Subject: Solar car kit for school science lessons

We supply science sets to primary and lower secondary schools. Teachers want a toy car that pupils build in one lesson and then run in the sun: a small solar panel, an electric motor and a propeller that pushes the car along. Please design the kit. We expect to sell 50,000 a year.

The lesson sheets are written around a 3 V, 0.3 W supply, so please keep to that, with no battery. In direct midday sun the car must set off by itself on a smooth, level floor. It will run into skirting boards at up to 1 m/s and must survive that. It will also stand on window sills at up to 50 °C.

The finished car has to fit a storage tray cell 140 mm long, 130 mm wide and 100 mm high, with the propeller free to turn. It should weigh no more than 100 g, because the trays hang on light racks.

Pupils should be able to add parts from our other sets. Those use holes at 5 mm pitch, 2.3 mm self-tapping screws and 2 mm steel rod. The classroom has small cross-head screwdrivers and a soldering iron that the teacher looks after. There are no presses and no liquid glue. The users are eight and older, and the kit must pass EN 71-1.

The complete bag of parts should cost us no more than EUR 3. The maker is a hobby-parts moulder with a small press shop. Its moulds can carry one side slide at most, and its staff only count parts into bags, so nothing can be assembled at the factory.

Regards,
Purchasing, school science sets

The designer's answer:

**What 0.3 W has to push**

The car is planned at 80 g, so it weighs 0.785 N. With 2 mm axles in plain holes and 30 mm wheels, bearing friction at the floor is cut by 15. Oiled, it is 0.785 × 0.15 / 15 = 8 mN; dry, 0.785 × 0.4 / 15 = 21 mN. Rolling adds about 1 mN. Wheels of 20 mm would raise the oiled figure to 12 mN, so I keep 30 mm and supply the axles oiled.

The other load case is the wall. At 1 m/s the car carries 0.5 × 0.08 × 1² = 0.04 J.

**Where the propeller goes**

| Option | Result within the tray cell | Verdict |
|---|---|---|
| Behind the rear axle | 80 mm propeller hangs past the deck's end; axis 46 mm up | chosen |
| Same layout, propeller in front | blades and hub reach 10 to 11 mm ahead of the wheels and hit the wall first | loses |
| Above the deck | 3 mm over a deck at 24.7 mm leaves 72 mm of propeller under the 100 mm limit; axis rises to 64 mm | less thrust, taller stand |

The swept circle runs from 6.2 to 86.2 mm above the floor. The blades stay more than 5 mm behind the motor's mount.

**A motor that the panel can turn**

| Option | Problem |
|---|---|
| Common 130-size motor | takes about 150 mA unloaded; the panel gives 100 mA |
| Fast motor with gears | more pieces and friction, against the EUR 3 aim |
| Flat 300-size low-current motor, direct | none at this power; chosen |

The motor is 24.4 mm across, with a 2 mm shaft. It is rated 2,200 rpm at 2 V and stalls there at about 170 mA, so its resistance is 2 / 0.17 = 12 Ω. At 100 mA it loses 1.2 V of the panel's 3 V. The remaining 1.8 V gives about 2,200 rpm.

For bare blades I estimate 30 mN of thrust in full sun and 13 mN in half sun. As a sanity check, ideal air power for 30 mN through an 80 mm disc is 0.03^1.5 / √(2 × 1.2 × 0.00503) = 0.05 W, well below the 1.8 × 0.1 = 0.18 W that the motor turns into motion.

Bare tips would run at π × 0.08 × 2,200 / 60 = 9 m/s, too fast so near children's eyes and fingers. A ring moulded round the blades, 1 mm thick and 10 mm wide, therefore joins them within the same 80 mm. It rubs on the air with about 0.01 × 0.5 × 1.2 × 9² × 0.005 = 0.0024 N and so takes 0.02 W, an eighth of the motor's 0.18 W. I take an eighth off the thrust as well, which leaves 26 mN in full sun and 11 mN in half sun. The start has to be tested with the ring.

Starting torque on the panel is 0.7 mN m. At the ring that is 0.7 / 40 = 0.018 N, so a finger stops it. The motor's sintered bushes carry the propeller, and a nylon pad at the shaft's inner end takes the thrust.

**A flat panel on a hole-grid deck**

Six silicon strips of 50 × 6.7 mm give 2,010 mm². At 1,000 W/m² and 15 % that is 0.3 W, and six in series give 3 V. The panel is 60 × 60 mm. A tilted panel would gain in low sun on one heading and lose on the opposite one, so it lies flat.

The deck is 90 × 75 × 2.2 mm. Beside the panel it leaves 7.5 mm each side for the axle brackets' screws and the lead holes. Two 5 mm hole grids, half a pitch apart, accept the customer's other parts. The bracket screws use one grid and the motor clip's screws the other. The holes are 1.9 mm wide for the 2.3 mm screws, too tight for the 2 mm rod. Seven in a row between panel and motor are therefore opened to 2.2 mm, as in the brackets.

**Axles without side slides in the mould**

Bearing lugs moulded under the deck would need cross holes on both sides, which is more than one slide. Four bent steel brackets avoid this. Each has a 2.2 mm hole for the 2 mm rod, 7.5 mm below the deck.

The wheels are pressed on and turn with the rod. The rod's ends stop on shoulders in the hubs, so the sizes set the side play: 100 − 2 × (7.6 + 4) − 76 = 0.8 mm. Warming by 30 K spreads the brackets by 76 × 0.00009 × 30 = 0.2 mm and lengthens hubs and collars by about 0.1 mm, which leaves 0.5 mm at nominal sizes. Scatter between the pieces, which I put at ±0.5 mm, can use up nearly all of that. If measured pieces confirm it, the collars must be made shorter.

The 4 mm collar between hub and bracket could be part of a longer hub. Keeping it separate holds the wheel's 2 mm core pin to 7.6 mm and puts slippery HDPE against the steel, at the price of four more pieces.

**Hitting the skirting board**

The front wheels touch first. Their load acts 14.8 mm outside the brackets, where the rod gives 0.057 mm/N. Two wheels absorb 40 N mm at √(40 / 0.057) = 26 N each. Rod stress is 26 × 14.8 / 0.785 = 490 MPa, under the 565 MPa or so at which cold-drawn C45 yields.

The car then slows at 2 × 26 / 0.08 = 650 m/s². Motor and propeller, 26 g, push forward with 17 N. The motor therefore enters its clip from behind and stops on a lip; the clip's arms keep it from backing out. On the clip's two screws the tipping pull is 17 × 21.5 / 3.5 = 104 N. Each has about 4.1 mm of full thread in the clip: 52 / (π × 2.3 × 4.1) = 1.8 MPa, against some 20 MPa for ABS in shear.

**Pieces and how they are made**

| Piece | Count | Material | Process and what it asks |
|---|---|---|---|
| Plate | 1 | ABS | injection moulded; 1° draft, tapered pins for the holes |
| Axle bracket | 4 | steel DC01, nickel plated | progressive die; one bend in 0.6 mm strip |
| Axle | 2 | steel C45, nickel plated | drawn wire, cut, chamfered, oiled |
| Collar | 4 | HDPE | injection moulded, parted at mid length |
| Wheel | 4 | PP | injection moulded; tread steps down from its crown to draw straight |
| Motor clip | 1 | ABS | injection moulded along the motor axis; one slide for sole and screw pilots |
| Propeller | 1 | PP | injection moulded, straight pull; blades do not overlap; the ring's inside, which both mould halves form, has no draft and is polished |
| Foam pad | 2 | foam tape | cut on a steel-rule die |

At 50,000 kits a year the cost of the moulds and the die is spread over many parts, which helps the price. Tread and wheel are one moulding for the same reason.

Bought: motor, panel, eight 2.3 × 4 mm screws and two 2.3 × 8 mm screws, all with blunt tips.

**Fits made by hand**

Wheels, collars and propeller have 2.05 mm bores with three crush ribs at 1.92 mm. The bore guides the 2 mm rod and only the ribs grip. I estimate 30 N for a wheel or the propeller and 20 N for a collar, so 50 N for wheel and collar together. The rod buckles at about π² × 210,000 × 0.785 / 100² = 163 N.

**Leads**

A red and a black lead go down through the deck, along under it and up beneath the solder pads, so friction in the holes eases a pull on the solder. They are ordered 150 mm long, so the panel can be turned up for soldering. The spare folds into the 35 mm space between the foam pads. No lead crosses a moving joint.

**Build order and repair**

1. Screw the brackets and the clip to the deck. The clip comes before the rear axle, which passes under its screws.
2. Stand each axle on the bench, start a collar and press a wheel home over it.
3. Slide the axle through its brackets; press on the second collar and wheel against the first wheel. No press force goes through a bracket.
4. Push the propeller on the motor, then the motor into the clip.
5. Lace and solder the leads, check that air blows rearward, and stick the panel down.

The motor pulls out rearward for repair, but to free its leads the panel has to be peeled off its tape.

**Check against the brief**

| Target | Verdict |
|---|---|
| 140 × 130 × 100 mm | met: 121 × 117 × 86 mm, propeller turning and side play included |
| 100 g | 80 g estimated; to be weighed |
| 3 V, 0.3 W, no battery | met by the panel's rating |
| Sets off in midday sun | 26 mN against 9 mN estimated in full sun, with the ring, but only 11 mN when the midday sun stands at 30°; to be tested |
| Wall at 1 m/s | axle and clip screws hold in a square hit by calculation; the whole car and a slanting hit to be tested |
| 50 °C | side play remains at nominal sizes; worst scatter, and the grip of motor, wheels and collars after long heat, to be tested |
| 5 mm pitch, 2.3 mm screws, 2 mm rod | met: the rod fits brackets, wheels, collars and the deck's seven 2.2 mm holes, which no longer hold a screw |
| Classroom tools, no factory assembly | met in layout; press forces to be tested with pupils; that the build fits one lesson isn't shown and has to be timed with a class |
| One slide per mould | met: only the motor clip needs one |
| EN 71-1 | to be tested; a ring shields the propeller's tips, blade edges are rounded and screw tips blunt |
| EUR 3 | not costed; prices for all pieces, motor, panel and tooling must be added up before release; direct drive, strip brackets and one-piece wheels serve it |

Weak spots that stay open:

- In half sun, 11 mN barely beats oiled axles and does not move dry ones. A flat panel also loses output when the sun is low: at 30° it gets half sun even at midday. The buyer has yet to say which months count; for the darker ones the panel needs a tilting mount.
- The propeller clears the floor by only 6 mm.
- Bracket screw tips stand 1.2 mm above the deck; if EN 71-1 faults them, they need caps.
- Only friction, about 8 N by estimate, stops a child pulling the motor out backward; the clip needs a catch behind the can, which isn't in the model yet.
- The propeller's ring is open in front and behind, where a finger can still meet a blade. Should the safety test fail on this, a grille must be added.

design.py (build123d, millimetres) builds the pieces and their assembly, and ends with product, the parts list, where each made piece names the folder of its shop programs. Its other words: bodies: what moves as one, the first standing still; joins: how the copies of a body hold; joints: a tree, each at 0 in the pose drawn; rolls: how it runs on the floor; cables: drawn only; order: each copy with the way it comes from, and how far; show: about six seconds of the product at work; along: threaded on before the wire is fixed; yearly: how many are made in a year; spec: the ratings, loads, sizes and flows of such a product; drives: what moves each axis.

FILE: design.py
"""Solar fan-propelled car kit. It runs toward -x; the propeller blows toward +x."""
from math import cos, radians, sin, sqrt, tan

from build123d import *

DRAFT = 1  # degrees, on moulded walls
LEAD_IN = 0.3  # chamfer on bores and shaft ends
ROOT_R = 0.8  # where a boss meets its wall

# Plate
PLATE_L, PLATE_W, PLATE_T = 90, 75, 2.2
PLATE_CORNER_R, PLATE_EDGE_R = 1, 0.4
GRID, GRID_HOLE_D = 5, 1.9  # two square grids, half a pitch apart; holes and windows narrow upward by the draft
GRID_COLUMNS, GRID_ROWS = 18, 15
WINDOW_L, WINDOW_W = 10, 5.8
WINDOW_X, WINDOW_Y = 25, 30
ROD_HOLE_D = 2.2  # a row of the grid's holes, between panel and motor, is opened up for 2 mm rod
ROD_HOLE_X, ROD_HOLE_Y = 27.5, (-15, -10, -5, 0, 5, 10, 15)

# Axle bracket
BRACKET_T, BRACKET_L, BRACKET_FOOT = 0.6, 9, 5.5
BRACKET_BEND_R, BRACKET_TIP_R, BRACKET_CORNER_R = 0.3, 2.3, 1
BRACKET_SCREW_IN = 3  # screw holes from the leg's outer face
BRACKET_SCREW_HOLE_D, BRACKET_AXLE_HOLE_D = 2.4, 2.2
AXLE_DROP, SPARE_HOLE_DROP = 7.5, 4.2  # below the plate

# Self-tapping screws, PB 2.3, blunt tip
SCREW_D, SCREW_PITCH, SCREW_TIP_D, SCREW_TIP_L = 2.3, 0.8, 1.4, 1.2
SCREW_HEAD_D, SCREW_HEAD_H, CROSS_W, CROSS_DEPTH = 4, 1.5, 0.5, 1
BRACKET_SCREW_L = 4  # cuts its thread through the whole plate, and its blunt tip shows on top
CLIP_SCREW_L, CLIP_SCREW_HOLE_D = 8, 2.6  # two holes of the grid are opened up, so that these screws draw the clip down

# Axle and collar
WHEELBASE = 80
AXLE_D, AXLE_L = 2, 100
PUSH_BORE_D = 2.05  # guides 2 mm model shafting in wheels, collars and propeller
CRUSH_RIBS, CRUSH_RIB_ARC, CRUSH_GRIP_D = 3, 15, 1.92  # ribs in the bore, so many degrees wide, which the shaft flattens: they alone grip
CRUSH_L, CRUSH_RAMP = 2.5, 0.4  # a wheel or the propeller goes on with about 30 N, a collar with 20 N
CORE_HOLE_D = 1.3  # cores the hubs out beyond the shaft's end
COLLAR_D, COLLAR_L = 5.5, 4
SIDE_PLAY = 0.8  # what is left when both wheels are home on the axle's ends, each with its collar against its hub

# Wheel; heights are from the open inner edge of the rim
WHEEL_D, WHEEL_W = 30, 8.4
TREAD_ROWS, TREAD_ROW_W, TREAD_BLOCKS = 6, 1.1, 60
TREAD_STEP = 0.25  # each row lies below the grooves of the row before it, so that the tread draws straight
TREAD_GROOVE_W, TREAD_GROOVE_DEPTH, EDGE_GROOVE_DEPTH = 0.6, 0.2, 0.5
SHOULDER_R, SIDEWALL_R, SIDEWALL_Z, BEAD_GROOVE = 2.6, 12.2, 8.1, 0.3
RIM_BORE_R, RIM_FILLET = 13.3, 1
WEB_Z, WEB_T = 5.5, 1.6
RING_R, RING_BORE_R = 11.6, 10.8
LOOPS = 5
LOOP_OUTSIDE = [(3.1, 1.3), (10.6, 5)]  # (radius, half width) at the tip and at the ring
LOOP_INSIDE = [(4.3, 0.8), (10.6, 3.2)]
LOOP_TIP_R, LOOP_CORNER_R, LOOP_NUB_D, WHEEL_WINDOW_R = 0.7, 0.9, 1.2, 7.4
CAP_D, CAP_DIMPLE_D, CAP_H = 3.6, 2, 0.6  # the dimple takes the gate
WHEEL_HUB_D, WHEEL_STOP_Z, WHEEL_CORE_L = 5.4, 0.5, 4.5  # the axle's end stops on a shoulder in the hub
WHEEL_SEAT = LEAD_IN + (PUSH_BORE_D - AXLE_D) / 2  # the shoulder is coned at 45 degrees, so that the axle bears on its whole chamfer
WHEEL_RIB_T, WHEEL_RIB_ANGLE = 1, 20.5
WHEEL_RIB_EDGE = [(2, 2), (6.4, 4.6), (11.3, 4.6), (12.3, 3.5), (12.7, 1), (13.5, 1)]  # (radius, height), from hub to rim

# Motor, 300 size; heights are from the outside of its end cover
MOTOR_D, MOTOR_L, CAN_T, CAN_EDGE_R = 24.4, 12.3, 0.6, 0.9
MOTOR_SHAFT_D, MOTOR_SHAFT_OUT = 2, 8
MOTOR_NOSE_D, MOTOR_NOSE_H = 6.2, 1.2
FACE_HOLES, FACE_HOLE_D, FACE_HOLE_R = 6, 1.5, 8.5
COVER_BOSS_D, COVER_BOSS_H, COVER_STEP_D, COVER_STEP_H = 5.4, 1.8, 6.8, 0.5
COVER_HOLE_D, COVER_HOLE_R, COVER_HOLE_ANGLE = 1.6, 6.6, 156
COVER_SLOT_L, COVER_SLOT_W, COVER_SLOT_R, COVER_SLOT_ANGLE = 2.8, 1, 4.1, 70
RECESS_L, RECESS_W, RECESS_R, RECESS_DEPTH = 6.5, 3.4, 7.3, 0.35
RECESS_CORNER_R, STAKE_D, STAKE_AT = 1.3, 1, (0.3, -2)
STUD_D, STUD_R, STUD_PROUD, STUD_ANGLES = 1.9, 8.1, 0.1, (48, 132, 228, 312)
LEAD_NOTCH_W, LEAD_NOTCH_DEPTH = 2.6, 1.5
CRIMPS, CRIMP_W, CRIMP_DEPTH = 4, 1.4, 0.4  # where the can's rim is staked over the cover
BUSH_D, BUSH_L, BUSH_PLAY = 4.2, 1.8, 0.04
THRUST_PAD_T, WASHER_T = 0.2, 0.2
CARRIER_T, BRUSH_POST_T, BRUSH_POST_W, BRUSH_POST_H = 0.8, 2, 2.4, 2.4
BRUSH_T, BRUSH_W, BRUSH_OVERHANG = 0.1, 1.2, 1.5
TERMINAL_R, TERMINAL_W, TERMINAL_GAP = 10, 2, 0.4
COMMUTATOR_D, COMMUTATOR_Z, COMMUTATOR_L, SEGMENT_GAP, SEGMENT_T = 3.4, 1.6, 2.4, 0.25, 0.3
MAGNET_BORE_D, MAGNET_L = 18.6, 7
POLES, CORE_D, CORE_L, CORE_Z = 3, 17.8, 4, 7.7
POLE_W, POLE_SHOE_T, POLE_GAP, INSULATOR_T = 2.4, 1.1, 2.4, 0.3
COIL_R, COIL_L, COIL_T = 3.2, 3.6, 1.3
MOTOR_ROLL = 20  # the leads leave this far above level, on the far side

# Motor clip
CLIP_W, CLIP_DEPTH, CLIP_AXIS_H, CLIP_ARM_H, CLIP_ARM_R = 28, 12.5, 21.5, 8, 2
CLIP_EDGE_R, CLIP_SEAM = 0.5, 0.1  # the rear half stands this much proud at the parting line
CLIP_BORE_D, CLIP_SEAT_L = 24.3, 2.9  # grips the 24.4 mm can of a 300-size motor
CLIP_LIP_D, CLIP_LIP_T = 23, 0.9  # the can's rim stops on this lip, which takes the thrust and a bump against a wall
CLIP_GRIP_D, CLIP_RIB_ANGLE = 23.85, 30  # over a rib inside each arm, by which the can spreads the arms
CLIP_BED_ANGLE = -50  # two level ribs carry the seat on through the drafted part of the cradle
CLIP_RIB_ARC, CLIP_RIB_L = 5, 8  # degrees wide, and the straight length ahead of the ramp
CLIP_WALL, CLIP_COLUMN_W, CLIP_POCKET_H, CLIP_POCKET_R = 1.4, 9.6, 12.8, 0.4
CLIP_POCKET_DEPTH = CLIP_DEPTH - CLIP_WALL
CLIP_SCREW_BACK, CLIP_PILOT_D, CLIP_PILOT_L = 3.5, 1.8, 7
CLIP_BACK_POCKET_DEPTH = 6.6

# Propeller; heights are from the open rim of the hub, away from the motor
PROP_D = 80  # over the ring
TIP_RING_T, TIP_RING_W, TIP_RING_Z, TIP_RING_EDGE_R = 1, 10, -2.2, 0.3  # joins and shields the blades' tips
BLADES, BLADE_T, BLADE_EDGE_R, BLADE_ROOT_R = 4, 0.9, 0.3, 1
BLADE_OUTLINE = [(8.4, -6), (16.5, -9.5), (22.5, -14.5), (28.5, -18), (33, -15.5), (40, -9.5), (44, 0),
                 (41.5, 8), (35.5, 13.5), (28, 16), (18.5, 13.5), (7.8, 6.8)]  # (along, across), leading edge first; cut off inside the ring's wall
BLADE_SECTION_HALF = 21
BLADE_SECTIONS = [(5, -2.5, 2.6, 12), (25, 0.1, 1.5, 12.6), (45, 0, -0.3, 12.2)]  # (along, height at -half, 0, +half across)
SPINNER_D, SPINNER_H, SPINNER_WALL = 22, 6, 1.2
SPINNER_DOME = 4  # closes the hub at the back
PROP_BOSS_D, PROP_BOSS_OUT, PROP_BORE_L, PROP_CORE_L = 5, 4, 6, 5
PROP_RIB_T, PROP_RIB_Z = 1.2, 3
BLADE_SHADOW = [(6, -6.2), (28, -20.8), (44, -20.8), (44, 20.8), (20.5, 20.8), (6, 6.6)]  # what the mould's core takes under a blade, as far as the ring
PARTING_Z, SHUT_OFF = -4, 4  # the flat parting between the blades, and the slope of the shut-offs
PROP_PHASE = 18

# Solar panel and its pads
PANEL, PANEL_BOARD_T, PANEL_T, PANEL_CORNER_R = 60, 1, 2.5, 1
EPOXY_EDGE = [(0, PANEL_BOARD_T), (0.7, 2), (1.8, PANEL_T)]  # (inset, height) of the poured coat's rounded edge
CELLS, CELL_L, CELL_W, CELL_PITCH, CELL_T = 6, 50, 6.7, 8.7, 0.3
RIBBON_W, RIBBON_LINK_W, RIBBON_L = 1.6, 0.8, 55
COLLECTORS, COLLECTOR_W, COLLECTOR_PITCH = 5, 0.1, 1.3  # fine conductors on each cell
SOLDER_PAD_D, SOLDER_PAD_Y, SOLDER_PAD_T = 5, 20, 0.1
PAD_L, PAD_T, PAD_CORNER_R, PAD_INSET = 50, 2, 0.5, 0.5
PAD_W = 12  # a second pad lies under the rear edge
LEAD_D, LEAD_BEND_R = 0.9, 3
LEAD_L = 150  # as ordered on the motor; the spare length lets the panel be turned up for soldering, and is then folded under it between the foam pads
RED_HOLE, BLACK_HOLE = (5, 32.5), (10, 32.5)  # holes of the grid through which the leads go down
LEAD_RISE_X = -7.5  # the column of holes through which they come up again, under the solder pads

# Places
AXLE_Z = WHEEL_D / 2
PLATE_Z = AXLE_Z + AXLE_DROP  # underside
DECK_Z = PLATE_Z + PLATE_T
SCREW_Y = GRID * (GRID_ROWS - 1) / 2
BRACKET_Y = SCREW_Y + BRACKET_SCREW_IN
COLLAR_Y = BRACKET_Y + SIDE_PLAY / 2
WHEEL_Y = AXLE_L / 2 - WHEEL_STOP_Z
WHEEL_HUB_OUT = WHEEL_Y - COLLAR_Y - COLLAR_L  # the hub reaches to the collar
CLIP_SCREW_X = GRID * (GRID_COLUMNS - 2) / 2  # last row of the inner grid
CLIP_X = CLIP_SCREW_X - CLIP_SCREW_BACK
MOTOR_X, MOTOR_Z = CLIP_X + CLIP_LIP_T, DECK_Z + CLIP_AXIS_H
PROP_X = MOTOR_X + MOTOR_L + MOTOR_SHAFT_OUT - PROP_BORE_L + PROP_BOSS_OUT
PANEL_X, PANEL_Z = -8, DECK_Z + PAD_T
TREAD_W = TREAD_ROWS * TREAD_ROW_W
CAN_BORE_R = MOTOR_D / 2 - CAN_T
SHAFT_END_Z = CAN_T - COVER_BOSS_H + THRUST_PAD_T
SLOPE = tan(radians(DRAFT))

UP = (Align.CENTER, Align.CENTER, Align.MIN)
DOWN = (Align.CENTER, Align.CENTER, Align.MAX)


def polar(radius, angle):
    return radius * cos(radians(angle)), radius * sin(radians(angle))


def drafted(outline, depth):
    """An outline on z = 0, raised to a body that narrows upward by the mould's draft."""
    with BuildPart() as body:
        extrude(outline, depth, dir=(0, 0, 1))
        draft(body.faces().filter_by(Plane.XY, reverse=True), Plane.XY, DRAFT)
    return body.part


def boss_section(diameter, tip, root):
    """Half section of a drafted boss that hangs from a wall, rounded at its root."""
    r = diameter / 2
    with BuildSketch(Plane.XZ) as section:
        with BuildLine():
            Polyline((r + ROOT_R, root), (0, root), (0, tip), (r - (root - tip) * SLOPE, tip), (r, root - ROOT_R))
            RadiusArc((r, root - ROOT_R), (r + ROOT_R, root), ROOT_R)
        make_face()
    return section.sketch


def push_bore(mouth, length, cored=0, seat=0):
    """The room of a push-fit bore with crush ribs. A blind one ends in a flat or coned shoulder for the shaft and a cored hole; a through one has two lead-ins."""
    r, grip, end = PUSH_BORE_D / 2, CRUSH_GRIP_D / 2, mouth + length
    start = end - CRUSH_L if cored else mouth + (length - CRUSH_L) / 2
    with BuildSketch(Plane.XZ) as rib:
        Polygon((r, start - CRUSH_RAMP), (r, end if cored else start + CRUSH_L + CRUSH_RAMP), (grip, start + CRUSH_L), (grip, start), align=None)
    with BuildPart() as bore:
        with Locations((0, 0, mouth)):
            Cylinder(r, length, align=UP)
        if seat:
            chamfer(bore.edges().group_by(Axis.Z)[-1], seat)
        for n in range(CRUSH_RIBS):
            revolve(Rot(0, 0, 360 / CRUSH_RIBS * (n + 0.25)) * rib.sketch, Axis.Z, CRUSH_RIB_ARC, mode=Mode.SUBTRACT)
        with Locations((0, 0, mouth)):
            Cone(r + LEAD_IN, r - LEAD_IN, 2 * LEAD_IN, align=UP)
        with Locations((0, 0, end)):
            if cored:
                Cone(CORE_HOLE_D / 2, CORE_HOLE_D / 2 - cored * SLOPE, cored, align=UP)
            else:
                Cone(r - LEAD_IN, r + LEAD_IN, 2 * LEAD_IN, align=DOWN)
    return bore.part


# ---------------------------------------------------------------- chassis

def plate_slab():
    with BuildSketch() as outline:
        RectangleRounded(PLATE_L, PLATE_W, PLATE_CORNER_R)
    with BuildPart() as slab:
        add(drafted(outline.sketch, PLATE_T))
        fillet(slab.edges().group_by(Axis.Z)[-1], PLATE_EDGE_R)
    return slab.part


def grid_holes():
    """Both grids, less the holes that would break into a window."""
    spots = [spot.position for less in (0, 1) for spot in GridLocations(GRID, GRID, GRID_COLUMNS - less, GRID_ROWS - less)]
    return [p for p in spots if abs(abs(p.X) - WINDOW_X) > (WINDOW_L + GRID_HOLE_D) / 2 or abs(abs(p.Y) - WINDOW_Y) > (WINDOW_W + GRID_HOLE_D) / 2]


def core_pin(diameter):
    """The room of a drafted hole through the plate, of this size at the underside."""
    reach = 2 * PLATE_T
    with BuildPart() as pin:
        Cone(diameter / 2 + reach * SLOPE, diameter / 2 - reach * SLOPE, 2 * reach)
    return pin.part


def make_plate():
    with BuildSketch() as window:
        Rectangle(WINDOW_L, WINDOW_W)
    with BuildPart() as plate:
        add(plate_slab())
        with Locations(*grid_holes()):
            add(core_pin(GRID_HOLE_D), mode=Mode.SUBTRACT)
        with Locations((CLIP_SCREW_X, -GRID / 2), (CLIP_SCREW_X, GRID / 2)):
            add(core_pin(CLIP_SCREW_HOLE_D), mode=Mode.SUBTRACT)
        with Locations(*[(ROD_HOLE_X, y) for y in ROD_HOLE_Y]):
            add(core_pin(ROD_HOLE_D), mode=Mode.SUBTRACT)
        with GridLocations(2 * WINDOW_X, 2 * WINDOW_Y, 2, 2):
            add(drafted(window.sketch, PLATE_T), mode=Mode.SUBTRACT)
    return plate.part


def make_bracket():
    """The foot's top lies on z = 0, the leg's outer face on y = 0."""
    bend = BRACKET_BEND_R + BRACKET_T
    with BuildPart() as bracket:
        with BuildSketch() as foot:
            with Locations((0, -bend)):
                Rectangle(BRACKET_L, BRACKET_FOOT - bend, align=(Align.CENTER, Align.MAX))
            fillet(foot.vertices().group_by(Axis.Y)[0], BRACKET_CORNER_R)
            with Locations((-GRID / 2, -BRACKET_SCREW_IN), (GRID / 2, -BRACKET_SCREW_IN)):
                Circle(BRACKET_SCREW_HOLE_D / 2, mode=Mode.SUBTRACT)
        extrude(amount=-BRACKET_T)
        with BuildSketch(Plane.YZ):
            with Locations((-bend, -bend)):
                Circle(bend)
                Circle(BRACKET_BEND_R, mode=Mode.SUBTRACT)
                Rectangle(bend, bend, align=Align.MIN, mode=Mode.INTERSECT)
        extrude(amount=BRACKET_L / 2, both=True)
        with BuildSketch(Plane.XZ):
            with BuildLine():
                tip = CenterArc((0, -AXLE_DROP), BRACKET_TIP_R, 180 + bracket_flank(), 180 - 2 * bracket_flank())
                Polyline(tip @ 1, (BRACKET_L / 2, -bend), (-BRACKET_L / 2, -bend), tip @ 0)
            make_face()
            with Locations((0, -AXLE_DROP), (0, -SPARE_HOLE_DROP)):
                Circle(BRACKET_AXLE_HOLE_D / 2, mode=Mode.SUBTRACT)
        extrude(amount=BRACKET_T)
    return bracket.part


def bracket_flank():
    """Degrees from upright of the leg's edges, which run tangent into its round tip."""
    run = Vector(BRACKET_L / 2, AXLE_DROP - BRACKET_BEND_R - BRACKET_T)
    return Vector(sqrt(run.length ** 2 - BRACKET_TIP_R ** 2), BRACKET_TIP_R).get_angle(Vector(0, 1)) - run.get_angle(Vector(1, 0))


def tapping_screw(length):
    with BuildPart() as screw:
        Cylinder(SCREW_HEAD_D / 2, SCREW_HEAD_H, align=UP)
        fillet(screw.edges().group_by(Axis.Z)[-1], SCREW_HEAD_H * 0.6)
        with BuildSketch(Plane.XY.offset(SCREW_HEAD_H)):
            Rectangle(SCREW_D, CROSS_W)
            Rectangle(CROSS_W, SCREW_D)
        extrude(amount=-CROSS_DEPTH, mode=Mode.SUBTRACT)
        with BuildSketch(Plane.XZ):
            Polygon((0, 0), (0, -length), (SCREW_TIP_D / 2, -length), (SCREW_D / 2, SCREW_TIP_L - length), (SCREW_D / 2, 0), align=None)
        revolve(axis=Axis.Z)
    return screw.part


def make_bracket_screw():
    return tapping_screw(BRACKET_SCREW_L)


def make_clip_screw():
    return tapping_screw(CLIP_SCREW_L)


# ---------------------------------------------------------------- running gear

def make_axle():
    with BuildPart() as axle:
        Cylinder(AXLE_D / 2, AXLE_L)
        chamfer(axle.edges().filter_by(GeomType.CIRCLE), LEAD_IN)
    return axle.part


def make_collar():
    end_r = COLLAR_D / 2 - COLLAR_L / 2 * SLOPE
    with BuildPart() as collar:
        with BuildSketch(Plane.XZ) as section:
            Polygon((0, 0), (end_r, 0), (COLLAR_D / 2, COLLAR_L / 2), (end_r, COLLAR_L), (0, COLLAR_L), align=None)
            chamfer(section.vertices().group_by(Axis.X)[1], LEAD_IN)
        revolve(axis=Axis.Z)
        add(push_bore(0, COLLAR_L), mode=Mode.SUBTRACT)
    return collar.part


def tread_point(row, z):
    """(radius, height) on a row of blocks. The rows step down and draft away from the crown."""
    return WHEEL_D / 2 - TREAD_STEP * int(abs(row - (TREAD_ROWS - 1) / 2)) - abs(z - TREAD_W / 2) * SLOPE, z


def wheel_hollow():
    """Half section of the room inside the rim."""
    with BuildSketch(Plane.XZ) as section:
        Polygon((0, 0), (RIM_BORE_R, 0), (RIM_BORE_R - 2 * WEB_Z * SLOPE, WEB_Z), (0, WEB_Z), align=None)
        fillet(section.vertices().group_by(Axis.Y)[-1].sort_by(Axis.X)[-1], RIM_FILLET)
    return section.sketch


def spoke_loops(rows, corner):
    """Five blunt wedges that open toward the ring."""
    (tip, tip_half), (end, end_half) = rows
    with BuildSketch() as wedge:
        Polygon((tip, -tip_half), (end, -end_half), (end + 1, -end_half), (end + 1, end_half), (end, end_half), (tip, tip_half), align=None)
        Circle(RING_BORE_R, mode=Mode.INTERSECT)
        fillet(wedge.vertices().group_by(Axis.X)[0], LOOP_TIP_R)
        if corner:
            fillet(wedge.vertices().group_by(Axis.Y)[0] + wedge.vertices().group_by(Axis.Y)[-1], corner)
    with BuildSketch() as loops:
        with PolarLocations(0, LOOPS):
            add(wedge.sketch)
    return loops.sketch


def make_wheel():
    face_z = WEB_Z + WEB_T
    with BuildSketch() as openings:  # inside each loop, and between the loops
        Circle(RING_BORE_R)
        add(spoke_loops(LOOP_OUTSIDE, 0), mode=Mode.SUBTRACT)
        add(spoke_loops(LOOP_INSIDE, LOOP_CORNER_R))
        with PolarLocations(RING_BORE_R - LOOP_NUB_D / 4, LOOPS):
            Circle(LOOP_NUB_D / 2, mode=Mode.SUBTRACT)
    with BuildPart() as wheel:
        with BuildSketch(Plane.XZ):  # tyre and face
            with BuildLine():
                steps = list(dict.fromkeys(tread_point(row, TREAD_ROW_W * (row + end)) for row in range(TREAD_ROWS) for end in (0, 1)))
                Polyline((RING_R, WHEEL_W), (0, WHEEL_W), (0, 0), *steps)
                RadiusArc(steps[-1], (SIDEWALL_R, SIDEWALL_Z), -SHOULDER_R)
                Polyline((SIDEWALL_R, SIDEWALL_Z), (RING_R + BEAD_GROOVE, SIDEWALL_Z - BEAD_GROOVE), (RING_R, SIDEWALL_Z - BEAD_GROOVE), (RING_R, WHEEL_W))
            make_face()
        revolve(axis=Axis.Z)
        revolve(wheel_hollow(), Axis.Z, mode=Mode.SUBTRACT)
        extrude(Pos(0, 0, face_z) * openings.sketch, WHEEL_W - face_z, dir=(0, 0, 1), mode=Mode.SUBTRACT)
        with BuildSketch(Plane.XY.offset(WEB_Z)):  # ten windows
            add(openings.sketch)
            Circle(WHEEL_WINDOW_R, mode=Mode.SUBTRACT)
        extrude(amount=WEB_T, mode=Mode.SUBTRACT)
        with BuildSketch(Plane.XY.offset(face_z)):  # hub cap
            Circle(CAP_D / 2)
            Circle(CAP_DIMPLE_D / 2, mode=Mode.SUBTRACT)
        extrude(amount=CAP_H)
        revolve(boss_section(WHEEL_HUB_D, -WHEEL_HUB_OUT, WEB_Z), Axis.Z)
        with PolarLocations(0, LOOPS, WHEEL_RIB_ANGLE):
            add(wheel_rib())
        add(push_bore(-WHEEL_HUB_OUT, WHEEL_HUB_OUT + WHEEL_STOP_Z, WHEEL_CORE_L, WHEEL_SEAT), mode=Mode.SUBTRACT)
        with PolarLocations(0, TREAD_BLOCKS):
            add([tread_groove(row) for row in range(TREAD_ROWS)], mode=Mode.SUBTRACT)
    return wheel.part


def tread_groove(row):
    """One groove across a row of blocks, opening away from the crown. Every other row is half a block further round."""
    depth = EDGE_GROOVE_DEPTH if row in (0, TREAD_ROWS - 1) else TREAD_GROOVE_DEPTH
    low, high = row * TREAD_ROW_W, WHEEL_W if row == TREAD_ROWS - 1 else (row + 1) * TREAD_ROW_W
    mouth, flip = (low, 0) if row < TREAD_ROWS / 2 else (high, 180)
    with BuildSketch() as outline:
        Rectangle(1.5, TREAD_GROOVE_W, align=(Align.MIN, Align.CENTER))
    with BuildPart() as groove:
        with Locations(Rot(0, 0, row % 2 * 180 / TREAD_BLOCKS) * Pos(tread_point(row, mouth)[0] - depth, 0, mouth) * Rot(flip, 0, 0)):
            add(drafted(outline.sketch, high - low))
    return groove.part


def wheel_rib():
    """A gusset at the hub that runs on, low, under a spoke and up the rim."""
    with BuildPart() as rib:
        with BuildSketch(Plane.XZ):
            Polygon((WHEEL_RIB_EDGE[0][0], WEB_Z), *WHEEL_RIB_EDGE, (WHEEL_RIB_EDGE[-1][0], WEB_Z), align=None)
        extrude(amount=WHEEL_RIB_T, both=True)
        with BuildSketch(Plane.YZ):
            Trapezoid(WHEEL_RIB_T, WEB_Z, 90 + DRAFT, align=(Align.CENTER, Align.MIN))
        extrude(amount=WHEEL_D / 2, mode=Mode.INTERSECT)
    return rib.part


# ---------------------------------------------------------------- motor clip and propeller

def side_pockets():
    """Two deep pockets in the front, under the cradle and either side of the screw column."""
    floor = CLIP_WALL - CLIP_AXIS_H
    with BuildSketch() as outline:
        with Locations((0, floor)):
            Rectangle(CLIP_W - 2 * CLIP_WALL, CLIP_POCKET_H, align=(Align.CENTER, Align.MIN))
            Rectangle(CLIP_COLUMN_W, CLIP_POCKET_H, align=(Align.CENTER, Align.MIN), mode=Mode.SUBTRACT)
        Circle(MOTOR_D / 2 + CLIP_WALL, mode=Mode.SUBTRACT)
        fillet(outline.vertices(), CLIP_POCKET_R)
    with BuildPart() as pockets:
        for side in outline.faces():
            add(drafted(side, CLIP_POCKET_DEPTH))
    return pockets.part


def back_pocket():
    """Cores the screw column out from behind."""
    with BuildSketch() as outline:
        with Locations((0, CLIP_WALL - CLIP_AXIS_H)):
            Rectangle(CLIP_COLUMN_W - 2 * CLIP_WALL, CLIP_POCKET_H, align=(Align.CENTER, Align.MIN))
        Circle(MOTOR_D / 2 + CLIP_WALL, mode=Mode.SUBTRACT)
        fillet(outline.vertices(), CLIP_POCKET_R)
    with BuildPart() as pocket:
        with Locations(Pos(0, 0, CLIP_DEPTH) * Rot(0, 180, 0)):
            add(drafted(outline.sketch, CLIP_BACK_POCKET_DEPTH))
    return pocket.part


def clip_half(proud):
    """One half of cradle and pedestal, drafted away from the parting line on z = 0."""
    width = CLIP_W + 2 * proud
    with BuildSketch() as outline:
        Circle(width / 2)
        Rectangle(width, CLIP_AXIS_H + 1, align=(Align.CENTER, Align.MAX))
        with Locations((0, CLIP_ARM_H + proud)):
            Rectangle(width, width, align=(Align.CENTER, Align.MIN), mode=Mode.SUBTRACT)
        fillet(outline.vertices().group_by(Axis.Y)[-1], CLIP_ARM_R + proud)
    with BuildPart() as half:
        add(drafted(outline.sketch, CLIP_DEPTH / 2))
        fillet(half.edges().group_by(Axis.Z)[-1], CLIP_EDGE_R)
    return half.part


def cradle_section(diameter, straight):
    """Half section of the room for the motor, which goes in from behind: lip, straight seat, ramp and lead-in."""
    mouth, lip = CLIP_BORE_D / 2 + (CLIP_DEPTH - CLIP_LIP_T - CLIP_SEAT_L) * SLOPE, CLIP_LIP_D / 2
    with BuildSketch(Plane.XZ) as section:
        Polygon((0, 0), (lip + LEAD_IN, 0), (lip, LEAD_IN), (lip, CLIP_LIP_T), (diameter / 2, CLIP_LIP_T), (diameter / 2, CLIP_LIP_T + straight),
                (mouth, CLIP_DEPTH - LEAD_IN), (mouth + LEAD_IN, CLIP_DEPTH), (0, CLIP_DEPTH), align=None)
    return section.sketch


def cradle():
    """The room for the motor, less its four ribs, with a notch in the lip in which the leads lie."""
    bore = cradle_section(CLIP_BORE_D, CLIP_SEAT_L)
    with BuildPart() as room:
        revolve(bore, Axis.Z)
        for diameter, angle in ((CLIP_GRIP_D, CLIP_RIB_ANGLE), (CLIP_BORE_D, CLIP_BED_ANGLE)):
            rib = bore - cradle_section(diameter, CLIP_RIB_L)
            for turn in (angle, 180 - angle):
                revolve(Rot(0, 0, turn - CLIP_RIB_ARC / 2) * rib, Axis.Z, CLIP_RIB_ARC, mode=Mode.SUBTRACT)
        with BuildSketch():
            with PolarLocations(CLIP_LIP_D / 2, 1, MOTOR_ROLL):
                Rectangle(2 * LEAD_NOTCH_DEPTH, LEAD_NOTCH_W)
            Circle(CLIP_BORE_D / 2, mode=Mode.INTERSECT)
        extrude(amount=CLIP_LIP_T)
    return room.part


def clip_body():
    """Cradle and pedestal, parted halfway along the motor. The sole stays flat."""
    with BuildPart() as body:
        with Locations((0, 0, CLIP_DEPTH / 2)):
            add(clip_half(0), rotation=(0, 180, 0))
            add(clip_half(CLIP_SEAM))
        add(cradle(), mode=Mode.SUBTRACT)
        split(bisect_by=Plane.XZ.offset(CLIP_AXIS_H), keep=Keep.BOTTOM)
    return body.part


def clip_pilots():
    with BuildPart() as pilots:
        with Locations(Plane(origin=(0, -CLIP_AXIS_H, CLIP_SCREW_BACK), x_dir=(1, 0, 0), z_dir=(0, 1, 0))):
            with GridLocations(GRID, 0, 2, 1):
                Cylinder(CLIP_PILOT_D / 2, CLIP_PILOT_L, align=UP)
                Cone(SCREW_D / 2 + 0.1, CLIP_PILOT_D / 2, 0.5, align=UP)
    return pilots.part


def make_clip():
    """The motor's axis is z, the front face z = 0, and +y is up."""
    with BuildPart() as clip:
        add(clip_body())
        add(side_pockets(), mode=Mode.SUBTRACT)
        add(back_pocket(), mode=Mode.SUBTRACT)
        add(clip_pilots(), mode=Mode.SUBTRACT)
    return clip.part


def blade_sheet(low, high, floor=None):
    """The cambered, twisted sheet that a blade is cut from, between two heights off its middle; or all of it down to a floor."""
    with BuildPart() as sheet:
        for along, *heights in BLADE_SECTIONS:
            arc = list(zip((-BLADE_SECTION_HALF, 0, BLADE_SECTION_HALF), heights))
            top = [(v, h + high) for v, h in arc]
            under = [(v, h + low if floor is None else floor) for v, h in arc]
            with BuildSketch(Plane.YZ.offset(along)):
                with BuildLine():
                    ThreePointArc(*top)
                    Line(top[2], under[2])
                    if floor is None:
                        ThreePointArc(*under[::-1])
                    else:
                        Line(under[2], under[0])
                    Line(under[0], top[0])
                make_face()
        loft()
    return sheet.part


def blade():
    with BuildPart() as part:
        with BuildSketch(Plane.XY.offset(PARTING_Z)):
            with BuildLine():
                Spline(*BLADE_OUTLINE)
                RadiusArc(BLADE_OUTLINE[-1], BLADE_OUTLINE[0], (SPINNER_D - SPINNER_WALL) / 2)
            make_face()
        extrude(amount=BLADE_SECTION_HALF, dir=(0, 0, 1))
        add(blade_sheet(-BLADE_T / 2, BLADE_T / 2), mode=Mode.INTERSECT)
        fillet(part.edges().sort_by(SortBy.LENGTH)[-2:], BLADE_EDGE_R)
    return part.part


def tip_ring_section():
    """Half section of the ring round the blades: drafted outside, upright inside, where both mould halves form it."""
    r, top = PROP_D / 2, TIP_RING_Z + TIP_RING_W
    with BuildSketch(Plane.XZ) as section:
        Polygon((r - TIP_RING_T, TIP_RING_Z), (r, TIP_RING_Z), (r - TIP_RING_W * SLOPE, top), (r - TIP_RING_T, top), align=None)
        fillet(section.vertices(), TIP_RING_EDGE_R)
    return section.sketch


def blade_ring():
    """The blades, blended into a barrel that lies inside the hub's wall, with the ring that joins their tips."""
    barrel = SPINNER_D / 2 - SPINNER_WALL / 4
    with BuildPart() as ring:
        with Locations((0, 0, SPINNER_H / 2)):
            Cylinder(barrel, 2 * SPINNER_H)
        with PolarLocations(0, BLADES):
            add(blade())
        fillet(ring.edges(Select.NEW), BLADE_ROOT_R)
        Cylinder(barrel + BLADE_ROOT_R, SPINNER_H, align=DOWN, mode=Mode.SUBTRACT)
        with Locations((0, 0, SPINNER_H)):
            Cylinder(barrel + BLADE_ROOT_R, SPINNER_H, align=UP, mode=Mode.SUBTRACT)
        Cylinder((PROP_D - TIP_RING_T) / 2, 2 * BLADE_SECTION_HALF, mode=Mode.INTERSECT)
        revolve(tip_ring_section(), Axis.Z)
    return ring.part


def spinner_section(wall):
    """Half section of the hub's cup: its outside, or with a wall the room in it."""
    rim = SPINNER_D / 2 - wall
    with BuildSketch(Plane.XZ) as section:
        with BuildLine():
            apex, shoulder = (0, SPINNER_H + SPINNER_DOME - wall), (rim - SPINNER_H * SLOPE, SPINNER_H - wall / 2)
            Polyline(apex, (0, 0), (rim, 0), shoulder)
            TangentArc(apex, shoulder, tangent=(1, 0))
        make_face()
    return section.sketch


def under_blade():
    """The room under one blade, up to its middle. There the hub's wall drafts toward the rim, elsewhere toward the dome."""
    with BuildPart() as room:
        with BuildSketch(Plane.XY.offset(PARTING_Z)):
            Polygon(*BLADE_SHADOW, align=None)
        extrude(amount=SPINNER_H + SPINNER_DOME + 2 - PARTING_Z, taper=SHUT_OFF)
        add(blade_sheet(0, 0, PARTING_Z - 1), mode=Mode.INTERSECT)
    return room.part


def make_propeller():
    crown = SPINNER_H + SPINNER_DOME - SPINNER_WALL / 2
    with BuildPart() as relief:
        add(under_blade())
        waist = SPINNER_D / 2 - 1.2 * SPINNER_H * SLOPE
        Cone(waist - SPINNER_H * SLOPE, waist, SPINNER_H, align=UP, mode=Mode.SUBTRACT)
    with BuildPart() as ribs:
        with BuildSketch(Plane.YZ):
            with Locations((0, PROP_RIB_Z)):
                Trapezoid(PROP_RIB_T, crown - PROP_RIB_Z, 90 + DRAFT, align=(Align.CENTER, Align.MIN))
        extrude(amount=SPINNER_D / 2)
        revolve(spinner_section(SPINNER_WALL / 2), Axis.Z, mode=Mode.INTERSECT)
    with BuildPart() as propeller:
        revolve(spinner_section(0), Axis.Z)
        with PolarLocations(0, BLADES):
            add(relief.part, mode=Mode.SUBTRACT)
        add(blade_ring())
        revolve(spinner_section(SPINNER_WALL), Axis.Z, mode=Mode.SUBTRACT)
        with PolarLocations(0, BLADES):
            add(ribs.part)
        revolve(boss_section(PROP_BOSS_D, -PROP_BOSS_OUT, crown - SPINNER_WALL / 2), Axis.Z)
        add(push_bore(-PROP_BOSS_OUT, PROP_BORE_L, PROP_CORE_L), mode=Mode.SUBTRACT)
    return propeller.part


# ---------------------------------------------------------------- motor, bought whole: shaft along +z, leads toward +x

def tube(outside, bore, z, length):
    with BuildPart() as part:
        with BuildSketch(Plane.XY.offset(z)):
            Circle(outside / 2)
            if bore:
                Circle(bore / 2, mode=Mode.SUBTRACT)
        extrude(amount=length)
    return part.part


def cover_openings():
    with BuildSketch() as openings:
        with PolarLocations(COVER_HOLE_R, 2, COVER_HOLE_ANGLE):
            Circle(COVER_HOLE_D / 2)
        with PolarLocations(COVER_SLOT_R, 2, COVER_SLOT_ANGLE):
            SlotOverall(COVER_SLOT_L, COVER_SLOT_W, rotation=90)
        with Locations((CAN_BORE_R, 0)):
            Rectangle(2 * LEAD_NOTCH_DEPTH, LEAD_NOTCH_W)
    return openings.sketch


def make_motor_can():
    with BuildPart() as can:
        Cylinder(MOTOR_D / 2, MOTOR_L, align=UP)
        fillet(can.edges().group_by(Axis.Z)[-1], CAN_EDGE_R)
        add(tube(MOTOR_NOSE_D, 0, MOTOR_L, MOTOR_NOSE_H))
        Cylinder(CAN_BORE_R, MOTOR_L - CAN_T, align=UP, mode=Mode.SUBTRACT)
        Hole(BUSH_D / 2)
        with PolarLocations(FACE_HOLE_R, FACE_HOLES):
            Hole(FACE_HOLE_D / 2)
        with PolarLocations(MOTOR_D / 2, CRIMPS, 180 / CRIMPS):
            Box(3 * CAN_T, CRIMP_W, CRIMP_DEPTH, align=UP, mode=Mode.SUBTRACT)
        with Locations((MOTOR_D / 2, 0)):  # the leads' way out
            Box(3 * CAN_T, LEAD_NOTCH_W, CAN_T + CARRIER_T, align=UP, mode=Mode.SUBTRACT)
    return can.part


def make_motor_cover():
    with BuildPart() as cover:
        add(tube(COVER_BOSS_D, 0, -COVER_BOSS_H, COVER_BOSS_H))
        fillet(cover.edges().group_by(Axis.Z)[0], 0.7)
        with Locations((0, 0, -COVER_STEP_H)):
            Cone(COVER_STEP_D / 2 - COVER_STEP_H / 2, COVER_STEP_D / 2, COVER_STEP_H, align=UP)
        Cylinder(CAN_BORE_R, CAN_T, align=UP)
        chamfer(cover.edges().filter_by(GeomType.CIRCLE).filter_by(lambda e: e.radius > CAN_BORE_R - 0.1).sort_by(Axis.Z)[0], LEAD_IN)
        add(tube(BUSH_D, 0, CAN_T - COVER_BOSS_H, COVER_BOSS_H), mode=Mode.SUBTRACT)
        with BuildSketch():
            add(cover_openings())
            with Locations(*[polar(STUD_R, angle) for angle in STUD_ANGLES]):
                Circle(STUD_D / 2)
        extrude(amount=CAN_T, mode=Mode.SUBTRACT)
        with BuildSketch():  # recesses behind the brush posts, each with its stake
            with PolarLocations(RECESS_R, 2, 90):
                RectangleRounded(RECESS_W, RECESS_L, RECESS_CORNER_R)
                with Locations(STAKE_AT):
                    Circle(STAKE_D / 2, mode=Mode.SUBTRACT)
        extrude(amount=RECESS_DEPTH, mode=Mode.SUBTRACT)
    return cover.part


def make_brush_carrier():
    """Its four studs come through the cover."""
    with BuildPart() as carrier:
        add(tube(2 * CAN_BORE_R, BUSH_D, CAN_T, CARRIER_T))
        extrude(cover_openings(), CAN_T + CARRIER_T, dir=(0, 0, 1), mode=Mode.SUBTRACT)
        with Locations(*[polar(STUD_R, angle) for angle in STUD_ANGLES]):
            add(tube(STUD_D, 0, -STUD_PROUD, CAN_T + STUD_PROUD))
        with PolarLocations(0, 2):
            with Locations((COMMUTATOR_D / 2, RECESS_R, CAN_T + CARRIER_T)):
                Box(BRUSH_POST_T, BRUSH_POST_W, BRUSH_POST_H, align=(Align.MAX, Align.CENTER, Align.MIN))
    return carrier.part


def make_brushes():
    """Two leaves on opposite sides of the commutator, each with a strip to its lead's terminal."""
    deck = CAN_T + CARRIER_T
    with BuildPart() as brushes:
        with BuildSketch(Plane.XY.offset(deck)):
            Circle(TERMINAL_R + TERMINAL_W / 2)
            Circle(TERMINAL_R - TERMINAL_W / 2, mode=Mode.SUBTRACT)
            with Locations((-COMMUTATOR_D / 2 - BRUSH_T, 0)):
                Rectangle(MOTOR_D, MOTOR_D, align=(Align.MIN, Align.CENTER), mode=Mode.INTERSECT)
            Rectangle(MOTOR_D, TERMINAL_GAP, mode=Mode.SUBTRACT)
        extrude(amount=2 * BRUSH_T)
        with PolarLocations(0, 2):
            with Locations((COMMUTATOR_D / 2, RECESS_R - BRUSH_POST_W / 2, deck)):
                Box(BRUSH_T, TERMINAL_R - RECESS_R + BRUSH_POST_W / 2, BRUSH_POST_H, align=Align.MIN)
            with Locations((COMMUTATOR_D / 2, -BRUSH_OVERHANG, COMMUTATOR_Z + COMMUTATOR_L / 2)):
                Box(BRUSH_T, RECESS_R + BRUSH_OVERHANG, BRUSH_W, align=(Align.MIN, Align.MIN, Align.CENTER))
    return brushes.part


def make_motor_magnet():
    return tube(2 * CAN_BORE_R, MAGNET_BORE_D, CORE_Z - MAGNET_L / 2, MAGNET_L)


def make_motor_bush():
    return tube(BUSH_D, MOTOR_SHAFT_D + BUSH_PLAY, 0, BUSH_L)


def make_thrust_pad():
    return tube(BUSH_D, 0, SHAFT_END_Z - THRUST_PAD_T, THRUST_PAD_T)


def make_motor_shaft():
    with BuildPart() as shaft:
        add(tube(MOTOR_SHAFT_D, 0, SHAFT_END_Z, MOTOR_L + MOTOR_SHAFT_OUT - SHAFT_END_Z))
        chamfer(shaft.edges().filter_by(GeomType.CIRCLE), 0.2)
    return shaft.part


def lamination():
    with BuildSketch() as sheet:
        Circle(CORE_D / 2)
        Circle(CORE_D / 2 - POLE_SHOE_T, mode=Mode.SUBTRACT)
        with PolarLocations(CORE_D / 2, POLES, 180 / POLES):
            Rectangle(4 * POLE_SHOE_T, POLE_GAP, mode=Mode.SUBTRACT)
        with PolarLocations(0, POLES):
            Rectangle((CORE_D - POLE_SHOE_T) / 2, POLE_W, align=(Align.MIN, Align.CENTER))
        Circle(POLE_W)
        Circle(MOTOR_SHAFT_D / 2, mode=Mode.SUBTRACT)
    return sheet.sketch


def make_armature_core():
    with BuildPart() as core:
        with BuildSketch(Plane.XY.offset(CORE_Z - CORE_L / 2)):
            add(lamination())
        extrude(amount=CORE_L)
    return core.part


def make_core_insulator():
    """An end plate with a sleeve that spaces the core along the shaft."""
    with BuildPart() as insulator:
        extrude(lamination(), INSULATOR_T, dir=(0, 0, 1))
        add(tube(COMMUTATOR_D, MOTOR_SHAFT_D, 0, CORE_Z - CORE_L / 2 - COMMUTATOR_Z - COMMUTATOR_L))
    return insulator.part


def make_armature_coil():
    with BuildPart() as coil:
        with BuildSketch(Plane.YZ.offset(COIL_R)):
            with Locations((0, CORE_Z)):
                RectangleRounded(POLE_W + 3 * COIL_T, CORE_L + 2 * INSULATOR_T + 2 * COIL_T, COIL_T)
                Rectangle(POLE_W, CORE_L + 2 * INSULATOR_T, mode=Mode.SUBTRACT)
        extrude(amount=COIL_L)
    return coil.part


def make_commutator():
    """The slots part its three segments."""
    with BuildPart() as commutator:
        add(tube(COMMUTATOR_D, MOTOR_SHAFT_D, COMMUTATOR_Z, COMMUTATOR_L))
        with PolarLocations(COMMUTATOR_D / 2, POLES, 90):
            Box(2 * SEGMENT_T, SEGMENT_GAP, MOTOR_L, mode=Mode.SUBTRACT)
    return commutator.part


def make_shaft_washer():
    return tube(COMMUTATOR_D, MOTOR_SHAFT_D, 0, WASHER_T)


# ---------------------------------------------------------------- solar panel, bought whole, and its pads

def cell_strips():
    with BuildSketch() as strips:
        with GridLocations(0, CELL_PITCH, 1, CELLS):
            Rectangle(CELL_L, CELL_W)
    return strips.sketch


def ribbon_line():
    """The ribbon that joins the cells in series, and the fine lines that feed it."""
    with BuildSketch() as line:
        Rectangle(RIBBON_LINK_W, RIBBON_L)
        with GridLocations(0, CELL_PITCH, 1, CELLS):
            Rectangle(RIBBON_W, CELL_W)
            with GridLocations(0, COLLECTOR_PITCH, 1, COLLECTORS):
                Rectangle(CELL_L - 1, COLLECTOR_W)
    return line.sketch


def make_panel_board():
    with BuildPart() as board:
        with BuildSketch():
            RectangleRounded(PANEL, PANEL, PANEL_CORNER_R)
        extrude(amount=PANEL_BOARD_T)
        add(make_solder_pads(), mode=Mode.SUBTRACT)
    return board.part


def make_panel_epoxy():
    with BuildPart() as epoxy:
        for inset, height in EPOXY_EDGE:
            with BuildSketch(Plane.XY.offset(height)):
                RectangleRounded(PANEL - 2 * inset, PANEL - 2 * inset, PANEL_CORNER_R)
        loft()
        with BuildSketch(Plane.XY.offset(PANEL_T)):
            add(cell_strips())
            add(ribbon_line())
        extrude(amount=-CELL_T, mode=Mode.SUBTRACT)
    return epoxy.part


def make_panel_cells():
    with BuildPart() as cells:
        with BuildSketch(Plane.XY.offset(PANEL_T)):
            add(cell_strips())
            add(ribbon_line(), mode=Mode.SUBTRACT)
        extrude(amount=-CELL_T)
    return cells.part


def make_panel_ribbon():
    with BuildPart() as ribbon:
        with BuildSketch(Plane.XY.offset(PANEL_T)):
            add(ribbon_line())
        extrude(amount=-CELL_T)
    return ribbon.part


def make_solder_pads():
    with BuildPart() as pads:
        with GridLocations(0, 2 * SOLDER_PAD_Y, 1, 2):
            Cylinder(SOLDER_PAD_D / 2, SOLDER_PAD_T, align=UP)
    return pads.part


def make_foam_pad():
    with BuildPart() as pad:
        with BuildSketch():
            RectangleRounded(PAD_W, PAD_L, PAD_CORNER_R)
        extrude(amount=PAD_T)
    return pad.part


# ---------------------------------------------------------------- the car

CORNERS = [(x, side) for x in (-WHEELBASE / 2, WHEELBASE / 2) for side in (-1, 1)]  # front near, front far, rear near, rear far
WHEEL_TURNS = (181, 43, -3, 20)
CLIP_AT = Plane(origin=(CLIP_X, 0, MOTOR_Z), x_dir=(0, 1, 0), z_dir=(1, 0, 0)).location
MOTOR_AT = CLIP_AT * Pos(0, 0, CLIP_LIP_T) * Rot(0, 0, MOTOR_ROLL)
PANEL_AT = Pos(PANEL_X, 0, PANEL_Z)


def outward(x, y, side, turn=0):
    """On an axle, with z pointing away from the car."""
    return Plane(origin=(x, side * y, AXLE_Z), x_dir=(cos(radians(turn)), 0, sin(radians(turn))), z_dir=(0, side, 0)).location

if __name__ == "__main__":
    bracket, bracket_screw, clip_screw = make_bracket(), make_bracket_screw(), make_clip_screw()
    axle, collar, wheel, pad = make_axle(), make_collar(), make_wheel(), make_foam_pad()
    bush, insulator, coil, washer = make_motor_bush(), make_core_insulator(), make_armature_coil(), make_shaft_washer()
    assembly = Compound(children=[
        Pos(0, 0, PLATE_Z) * make_plate(),  # Plate-1
        *[Pos(x, side * BRACKET_Y, PLATE_Z) * Rot(0, 0, 90 - 90 * side) * bracket for x, side in CORNERS],  # Axle bracket
        *[Pos(x + dx, side * SCREW_Y, PLATE_Z - BRACKET_T) * Rot(180, 0, 0) * bracket_screw for x, side in CORNERS for dx in (-GRID / 2, GRID / 2)],  # Bracket screw
        *[outward(x, 0, 1) * axle for x in (-WHEELBASE / 2, WHEELBASE / 2)],  # Axle
        *[outward(x, COLLAR_Y, side) * collar for x, side in CORNERS],  # Collar
        *[outward(x, WHEEL_Y, side, turn) * wheel for (x, side), turn in zip(CORNERS, WHEEL_TURNS)],  # Wheel
        CLIP_AT * make_clip(),  # Motor clip-1
        *[Pos(CLIP_SCREW_X, y, PLATE_Z) * Rot(180, 0, 0) * clip_screw for y in (-GRID / 2, GRID / 2)],  # Clip screw
        MOTOR_AT * make_motor_can(),  # Motor can-1
        MOTOR_AT * make_motor_cover(),  # Motor end cover-1
        MOTOR_AT * make_brush_carrier(),  # Brush carrier-1
        MOTOR_AT * make_brushes(),  # Brushes and terminals-1
        MOTOR_AT * make_motor_magnet(),  # Field magnet-1
        *[MOTOR_AT * Pos(0, 0, z) * bush for z in (SHAFT_END_Z, MOTOR_L + MOTOR_NOSE_H - BUSH_L)],  # Sintered bush
        MOTOR_AT * make_thrust_pad(),  # Thrust pad-1
        MOTOR_AT * make_motor_shaft(),  # Motor shaft-1
        MOTOR_AT * make_armature_core(),  # Armature core-1
        *[MOTOR_AT * Pos(0, 0, CORE_Z + way * CORE_L / 2) * Rot(90 - 90 * way, 0, 0) * insulator for way in (-1, 1)],  # Core insulator
        *[MOTOR_AT * Rot(0, 0, 360 / POLES * k) * coil for k in range(POLES)],  # Armature coil
        MOTOR_AT * make_commutator(),  # Commutator-1
        *[MOTOR_AT * Pos(0, 0, z) * washer for z in (COMMUTATOR_Z - WASHER_T, 2 * CORE_Z - COMMUTATOR_Z - COMMUTATOR_L)],  # Shaft washer
        CLIP_AT * Pos(0, 0, PROP_X - CLIP_X) * Rot(0, 0, 90 + PROP_PHASE) * make_propeller(),  # Propeller-1
        *[Pos(PANEL_X + way * (PANEL / 2 - PAD_INSET - PAD_W / 2), 0, DECK_Z) * pad for way in (-1, 1)],  # Foam pad
        PANEL_AT * make_panel_board(),  # Solar panel board-1
        PANEL_AT * make_panel_epoxy(),  # Solar panel epoxy-1
        PANEL_AT * make_panel_cells(),  # Solar panel cells-1
        PANEL_AT * make_panel_ribbon(),  # Solar panel ribbon-1
        PANEL_AT * make_solder_pads(),  # Solder pads-1
    ])


def copies(name, *numbers):
    return [f"{name}-{n}" for n in numbers]


def of_unit(unit, material, finish, grams):
    return {"bought": unit, "material": material, "finish": finish, "grams": grams}


def screw_entry(length, grams):
    return {"bought": f"self-tapping pan head screw PB {SCREW_D} x {length}, cross recess, blunt tip", "material": "steel", "finish": "nickel", "grams": grams,
            "threads": [{"male": True, "d": SCREW_D, "pitch": -SCREW_PITCH, "from": [0, 0, 0], "to": [0, 0, -length]}]}


def terminal(side):
    return list((MOTOR_AT * Pos(CAN_BORE_R - LEAD_NOTCH_DEPTH / 2, side * LEAD_NOTCH_W / 5, CAN_T + CARRIER_T)).position)


def laced(hole, pad_y):
    """A lead's way down through the plate, along under it and up to its solder pad. The two holes take a pull off the solder."""
    down, up = Vector(*hole, PLATE_Z), Vector(LEAD_RISE_X, pad_y, PLATE_Z)
    run, rise = (up - down).normalized(), Vector(0, 0, 1)
    way = [(down + rise * PLATE_T, -rise), (down, -rise), (down + (run - rise) * LEAD_BEND_R, run),
           (up - (run + rise) * LEAD_BEND_R, run), (up, rise), (up + rise * (PLATE_T + PAD_T), rise)]
    return [["chassis", list(point), list(heading)] for point, heading in way]


def wheelset(name, rod, collar, wheel):
    """An axle takes its first collar and wheel aside, and then goes through its brackets."""
    near = [0, -1, 0]
    return [{"group": name, "steps": [{"put": [rod]}, {"put": [collar], "from": near, "travel": 20}, {"put": [wheel], "from": near, "travel": 20}]},
            {"put": [f"@{name}"], "from": near, "travel": 95}]


MOTOR = f"small brushed DC motor 300 for solar models, 1.5 to 4.5 V, 2200 rpm at 2 V, with leads {LEAD_L} mm long"
MOTOR_RPM, MOTOR_TORQUE = 1600, 0.00027  # N m, at best efficiency on 2 V
START_TORQUE = 0.0007  # N m, on the panel's 110 mA of short-circuit current; a stiff 2 V supply would give 0.00118
SOLAR_PANEL = "small solar panel 3 V 0.3 W, 60 x 60 x 2.5, epoxy"
STATOR = ["Motor can-1", "Motor end cover-1", "Brush carrier-1", "Brushes and terminals-1", "Field magnet-1", "Sintered bush-1", "Sintered bush-2", "Thrust pad-1"]
ROTOR = ["Motor shaft-1", "Armature core-1", "Commutator-1", *copies("Core insulator", 1, 2), *copies("Armature coil", 1, 2, 3), *copies("Shaft washer", 1, 2)]
PANEL_PARTS = ["Solar panel board-1", "Solar panel epoxy-1", "Solar panel cells-1", "Solar panel ribbon-1", "Solder pads-1"]

product = {
    "name": "Solar fan-propelled toy car kit",
    "yearly": 50000,
    "pieces": {
        "Plate": {"folder": "plate", "material": "ABS", "finish": "#0f8fe8 plastic"},
        "Axle bracket": {"folder": "axle_bracket", "material": "steel DC01", "finish": "nickel"},
        "Axle": {"folder": "axle", "material": "steel C45", "finish": "nickel"},
        "Collar": {"folder": "collar", "material": "HDPE", "finish": "#e8821e plastic"},
        "Wheel": {"folder": "wheel", "material": "PP", "finish": "black plastic"},
        "Motor clip": {"folder": "motor_clip", "material": "ABS", "finish": "white plastic"},
        "Propeller": {"folder": "propeller", "material": "PP", "finish": "#0580d0 plastic"},
        "Foam pad": {"folder": "foam_pad", "material": "foam", "finish": "white"},  # PE foam tape with adhesive on both faces
        "Bracket screw": screw_entry(BRACKET_SCREW_L, 0.2),
        "Clip screw": screw_entry(CLIP_SCREW_L, 0.3),
        "Motor can": of_unit(MOTOR, "steel", "zinc steel", 6.3),
        "Motor end cover": of_unit(MOTOR, "steel", "#6a6e72 paint", 1.9),
        "Brush carrier": of_unit(MOTOR, "nylon", "#b4b6aa plastic", 0.4),
        "Brushes and terminals": of_unit(MOTOR, "phosphor bronze", "bronze", 0.15),
        "Field magnet": of_unit(MOTOR, "ferrite", "dark grey", 5.2),
        "Sintered bush": of_unit(MOTOR, "sintered bronze", "bronze", 0.15),
        "Thrust pad": of_unit(MOTOR, "nylon", "black plastic", 0.01),
        "Motor shaft": of_unit(MOTOR, "steel", "steel", 0.5),
        "Armature core": of_unit(MOTOR, "electrical steel", "steel", 3.2),
        "Core insulator": of_unit(MOTOR, "nylon", "white plastic", 0.05),
        "Armature coil": of_unit(MOTOR, "copper", "copper", 0.8),
        "Commutator": of_unit(MOTOR, "copper", "copper", 0.08),
        "Shaft washer": of_unit(MOTOR, "nylon", "red plastic", 0.01),
        "Solar panel board": of_unit(SOLAR_PANEL, "fibreglass and epoxy", "#3a3b3c plastic", 6.6),
        "Solar panel epoxy": of_unit(SOLAR_PANEL, "epoxy", "black plastic", 5),
        "Solar panel cells": of_unit(SOLAR_PANEL, "silicon", "#262a38 plastic", 1.4),
        "Solar panel ribbon": of_unit(SOLAR_PANEL, "tinned copper", "tinned", 0.2),
        "Solder pads": of_unit(SOLAR_PANEL, "tinned copper", "tinned", 0.03),
    },
    "bodies": {
        "chassis": ["Plate-1"],
        "front axle": ["Axle-1", *copies("Collar", 1, 2), *copies("Wheel", 1, 2)],
        "rear axle": ["Axle-2", *copies("Collar", 3, 4), *copies("Wheel", 3, 4)],
        "propeller": ["Propeller-1", *ROTOR],
    },
    "joins": [
        *[[f"{piece}-{n}", f"Axle-{(n + 1) // 2}", "press"] for piece in ("Collar", "Wheel") for n in (1, 2, 3, 4)],
        ["Motor can-1", "Motor clip-1", "press"],  # pushed in by hand as far as the lip; the spring of the arms holds it there against about 8 N
        ["Propeller-1", "Motor shaft-1", "press"],
        *[["Solar panel epoxy-1", potted, "glue"] for potted in ("Solar panel board-1", "Solar panel cells-1", "Solar panel ribbon-1")],  # poured over them
        *[[pad, other, "glue"] for pad in copies("Foam pad", 1, 2) for other in ("Plate-1", "Solar panel board-1")],  # the tape's own adhesive
    ],
    "joints": [  # each axle also floats along itself by SIDE_PLAY
        {"name": "front axle", "type": "hinge", "on": "chassis", "moves": "front axle", "at": [-WHEELBASE / 2, 0, AXLE_Z], "axis": [0, -1, 0]},
        {"name": "rear axle", "type": "hinge", "on": "chassis", "moves": "rear axle", "at": [WHEELBASE / 2, 0, AXLE_Z], "axis": [0, -1, 0]},
        {"name": "propeller", "type": "hinge", "on": "chassis", "moves": "propeller", "at": [PROP_X, 0, MOTOR_Z], "axis": [-1, 0, 0]},
    ],
    # Direct drive. A positive turn blows air toward +x. Full sun gives about 2200 rpm and 26 mN of thrust,
    # half sun 1500 rpm and 11 mN, against 9 mN of drag on a smooth floor with oiled axles (22 mN when dry).
    "drives": [{"joint": "propeller", "by": ["Motor can-1", "Motor shaft-1"], "rated": MOTOR_TORQUE, "peak": START_TORQUE, "speed": MOTOR_RPM * 6}],
    "rolls": {"along": [-1, 0, 0], "wheels": [["front axle", "Wheel-1"], ["rear axle", "Wheel-3"]]},
    # One rail: the solar panel, 3 V and 100 mA in full sun. The motor hangs straight on it and takes all that it gives: red lead from the
    # plus pad, black lead to the minus pad, 28 AWG, laced through the plate and soldered. There is no plug, driver, switch, fuse, brake or sensor; shading the panel stops the car.
    "cables": [
        {"d": LEAD_D, "finish": "#8c1c30 plastic", "through": [
            ["chassis", terminal(1), [-1, 0, 0]], ["chassis", [31.5, 16, 45], [-6, 7, -6]], ["chassis", [25.5, 24, 38], [-8, 6, -5]],
            ["chassis", [15.5, 29.5, 34], [-9, 4, -4]], ["chassis", [7.5, 32, 29.5], [-4, 1, -4]], *laced(RED_HOLE, SOLDER_PAD_Y)]},
        {"d": LEAD_D, "finish": "black plastic", "through": [
            ["chassis", terminal(-1), [-1, 0, 0]], ["chassis", [32, 14.5, 43.5], [-4, 5, -6]], ["chassis", [26, 25, 37.2], [-8, 6, -3]],
            ["chassis", [17, 31, 33], [-9, 4, -5]], *laced(BLACK_HOLE, -SOLDER_PAD_Y)]},
    ],
    "order": [
        {"put": ["Plate-1"]},
        {"put": copies("Axle bracket", 1, 2, 3, 4), "from": [0, 0, -1], "travel": 15},
        {"put": copies("Bracket screw", *range(1, 9)), "from": [0, 0, -1], "travel": 15},
        {"put": ["Motor clip-1"], "from": [0, 0, 1], "travel": 20},
        {"put": copies("Clip screw", 1, 2), "from": [0, 0, -1], "travel": 15},  # before the rear axle, which passes under their heads
        # A collar is only started on the axle. Its wheel drives it on until the axle's end meets the shoulder in the hub,
        # first with the axle standing on the bench, then with the first wheel as the anvil: no press goes through a bracket.
        *wheelset("front wheelset", "Axle-1", "Collar-1", "Wheel-1"),
        *wheelset("rear wheelset", "Axle-2", "Collar-3", "Wheel-3"),
        {"put": copies("Collar", 2, 4), "from": [0, 1, 0], "travel": 20},
        {"put": copies("Wheel", 2, 4), "from": [0, 1, 0], "travel": 20},
        {"group": "fan", "steps": [{"put": STATOR + ROTOR}, {"put": ["Propeller-1"], "from": [1, 0, 0], "travel": 15}]},
        {"put": ["@fan"], "from": [1, 0, 0], "travel": 25},  # home against the lip, with the leads in its notch
        {"put": copies("Foam pad", 1, 2), "from": [0, 0, 1], "travel": 20},
        {"put": PANEL_PARTS, "from": [0, 0, 1], "travel": 30},  # the leads are first laced through the plate and soldered to its pads, red to plus
    ],
    "show": [
        {"move": {"propeller": 540}, "seconds": 1.5},
        {"move": {"propeller": 4320, "roll": 240}, "seconds": 4.5, "steady": True},
    ],
    "spec": {"size": [120, 116, 86], "grams": 80, "volts": 3, "watts": 0.3},
}
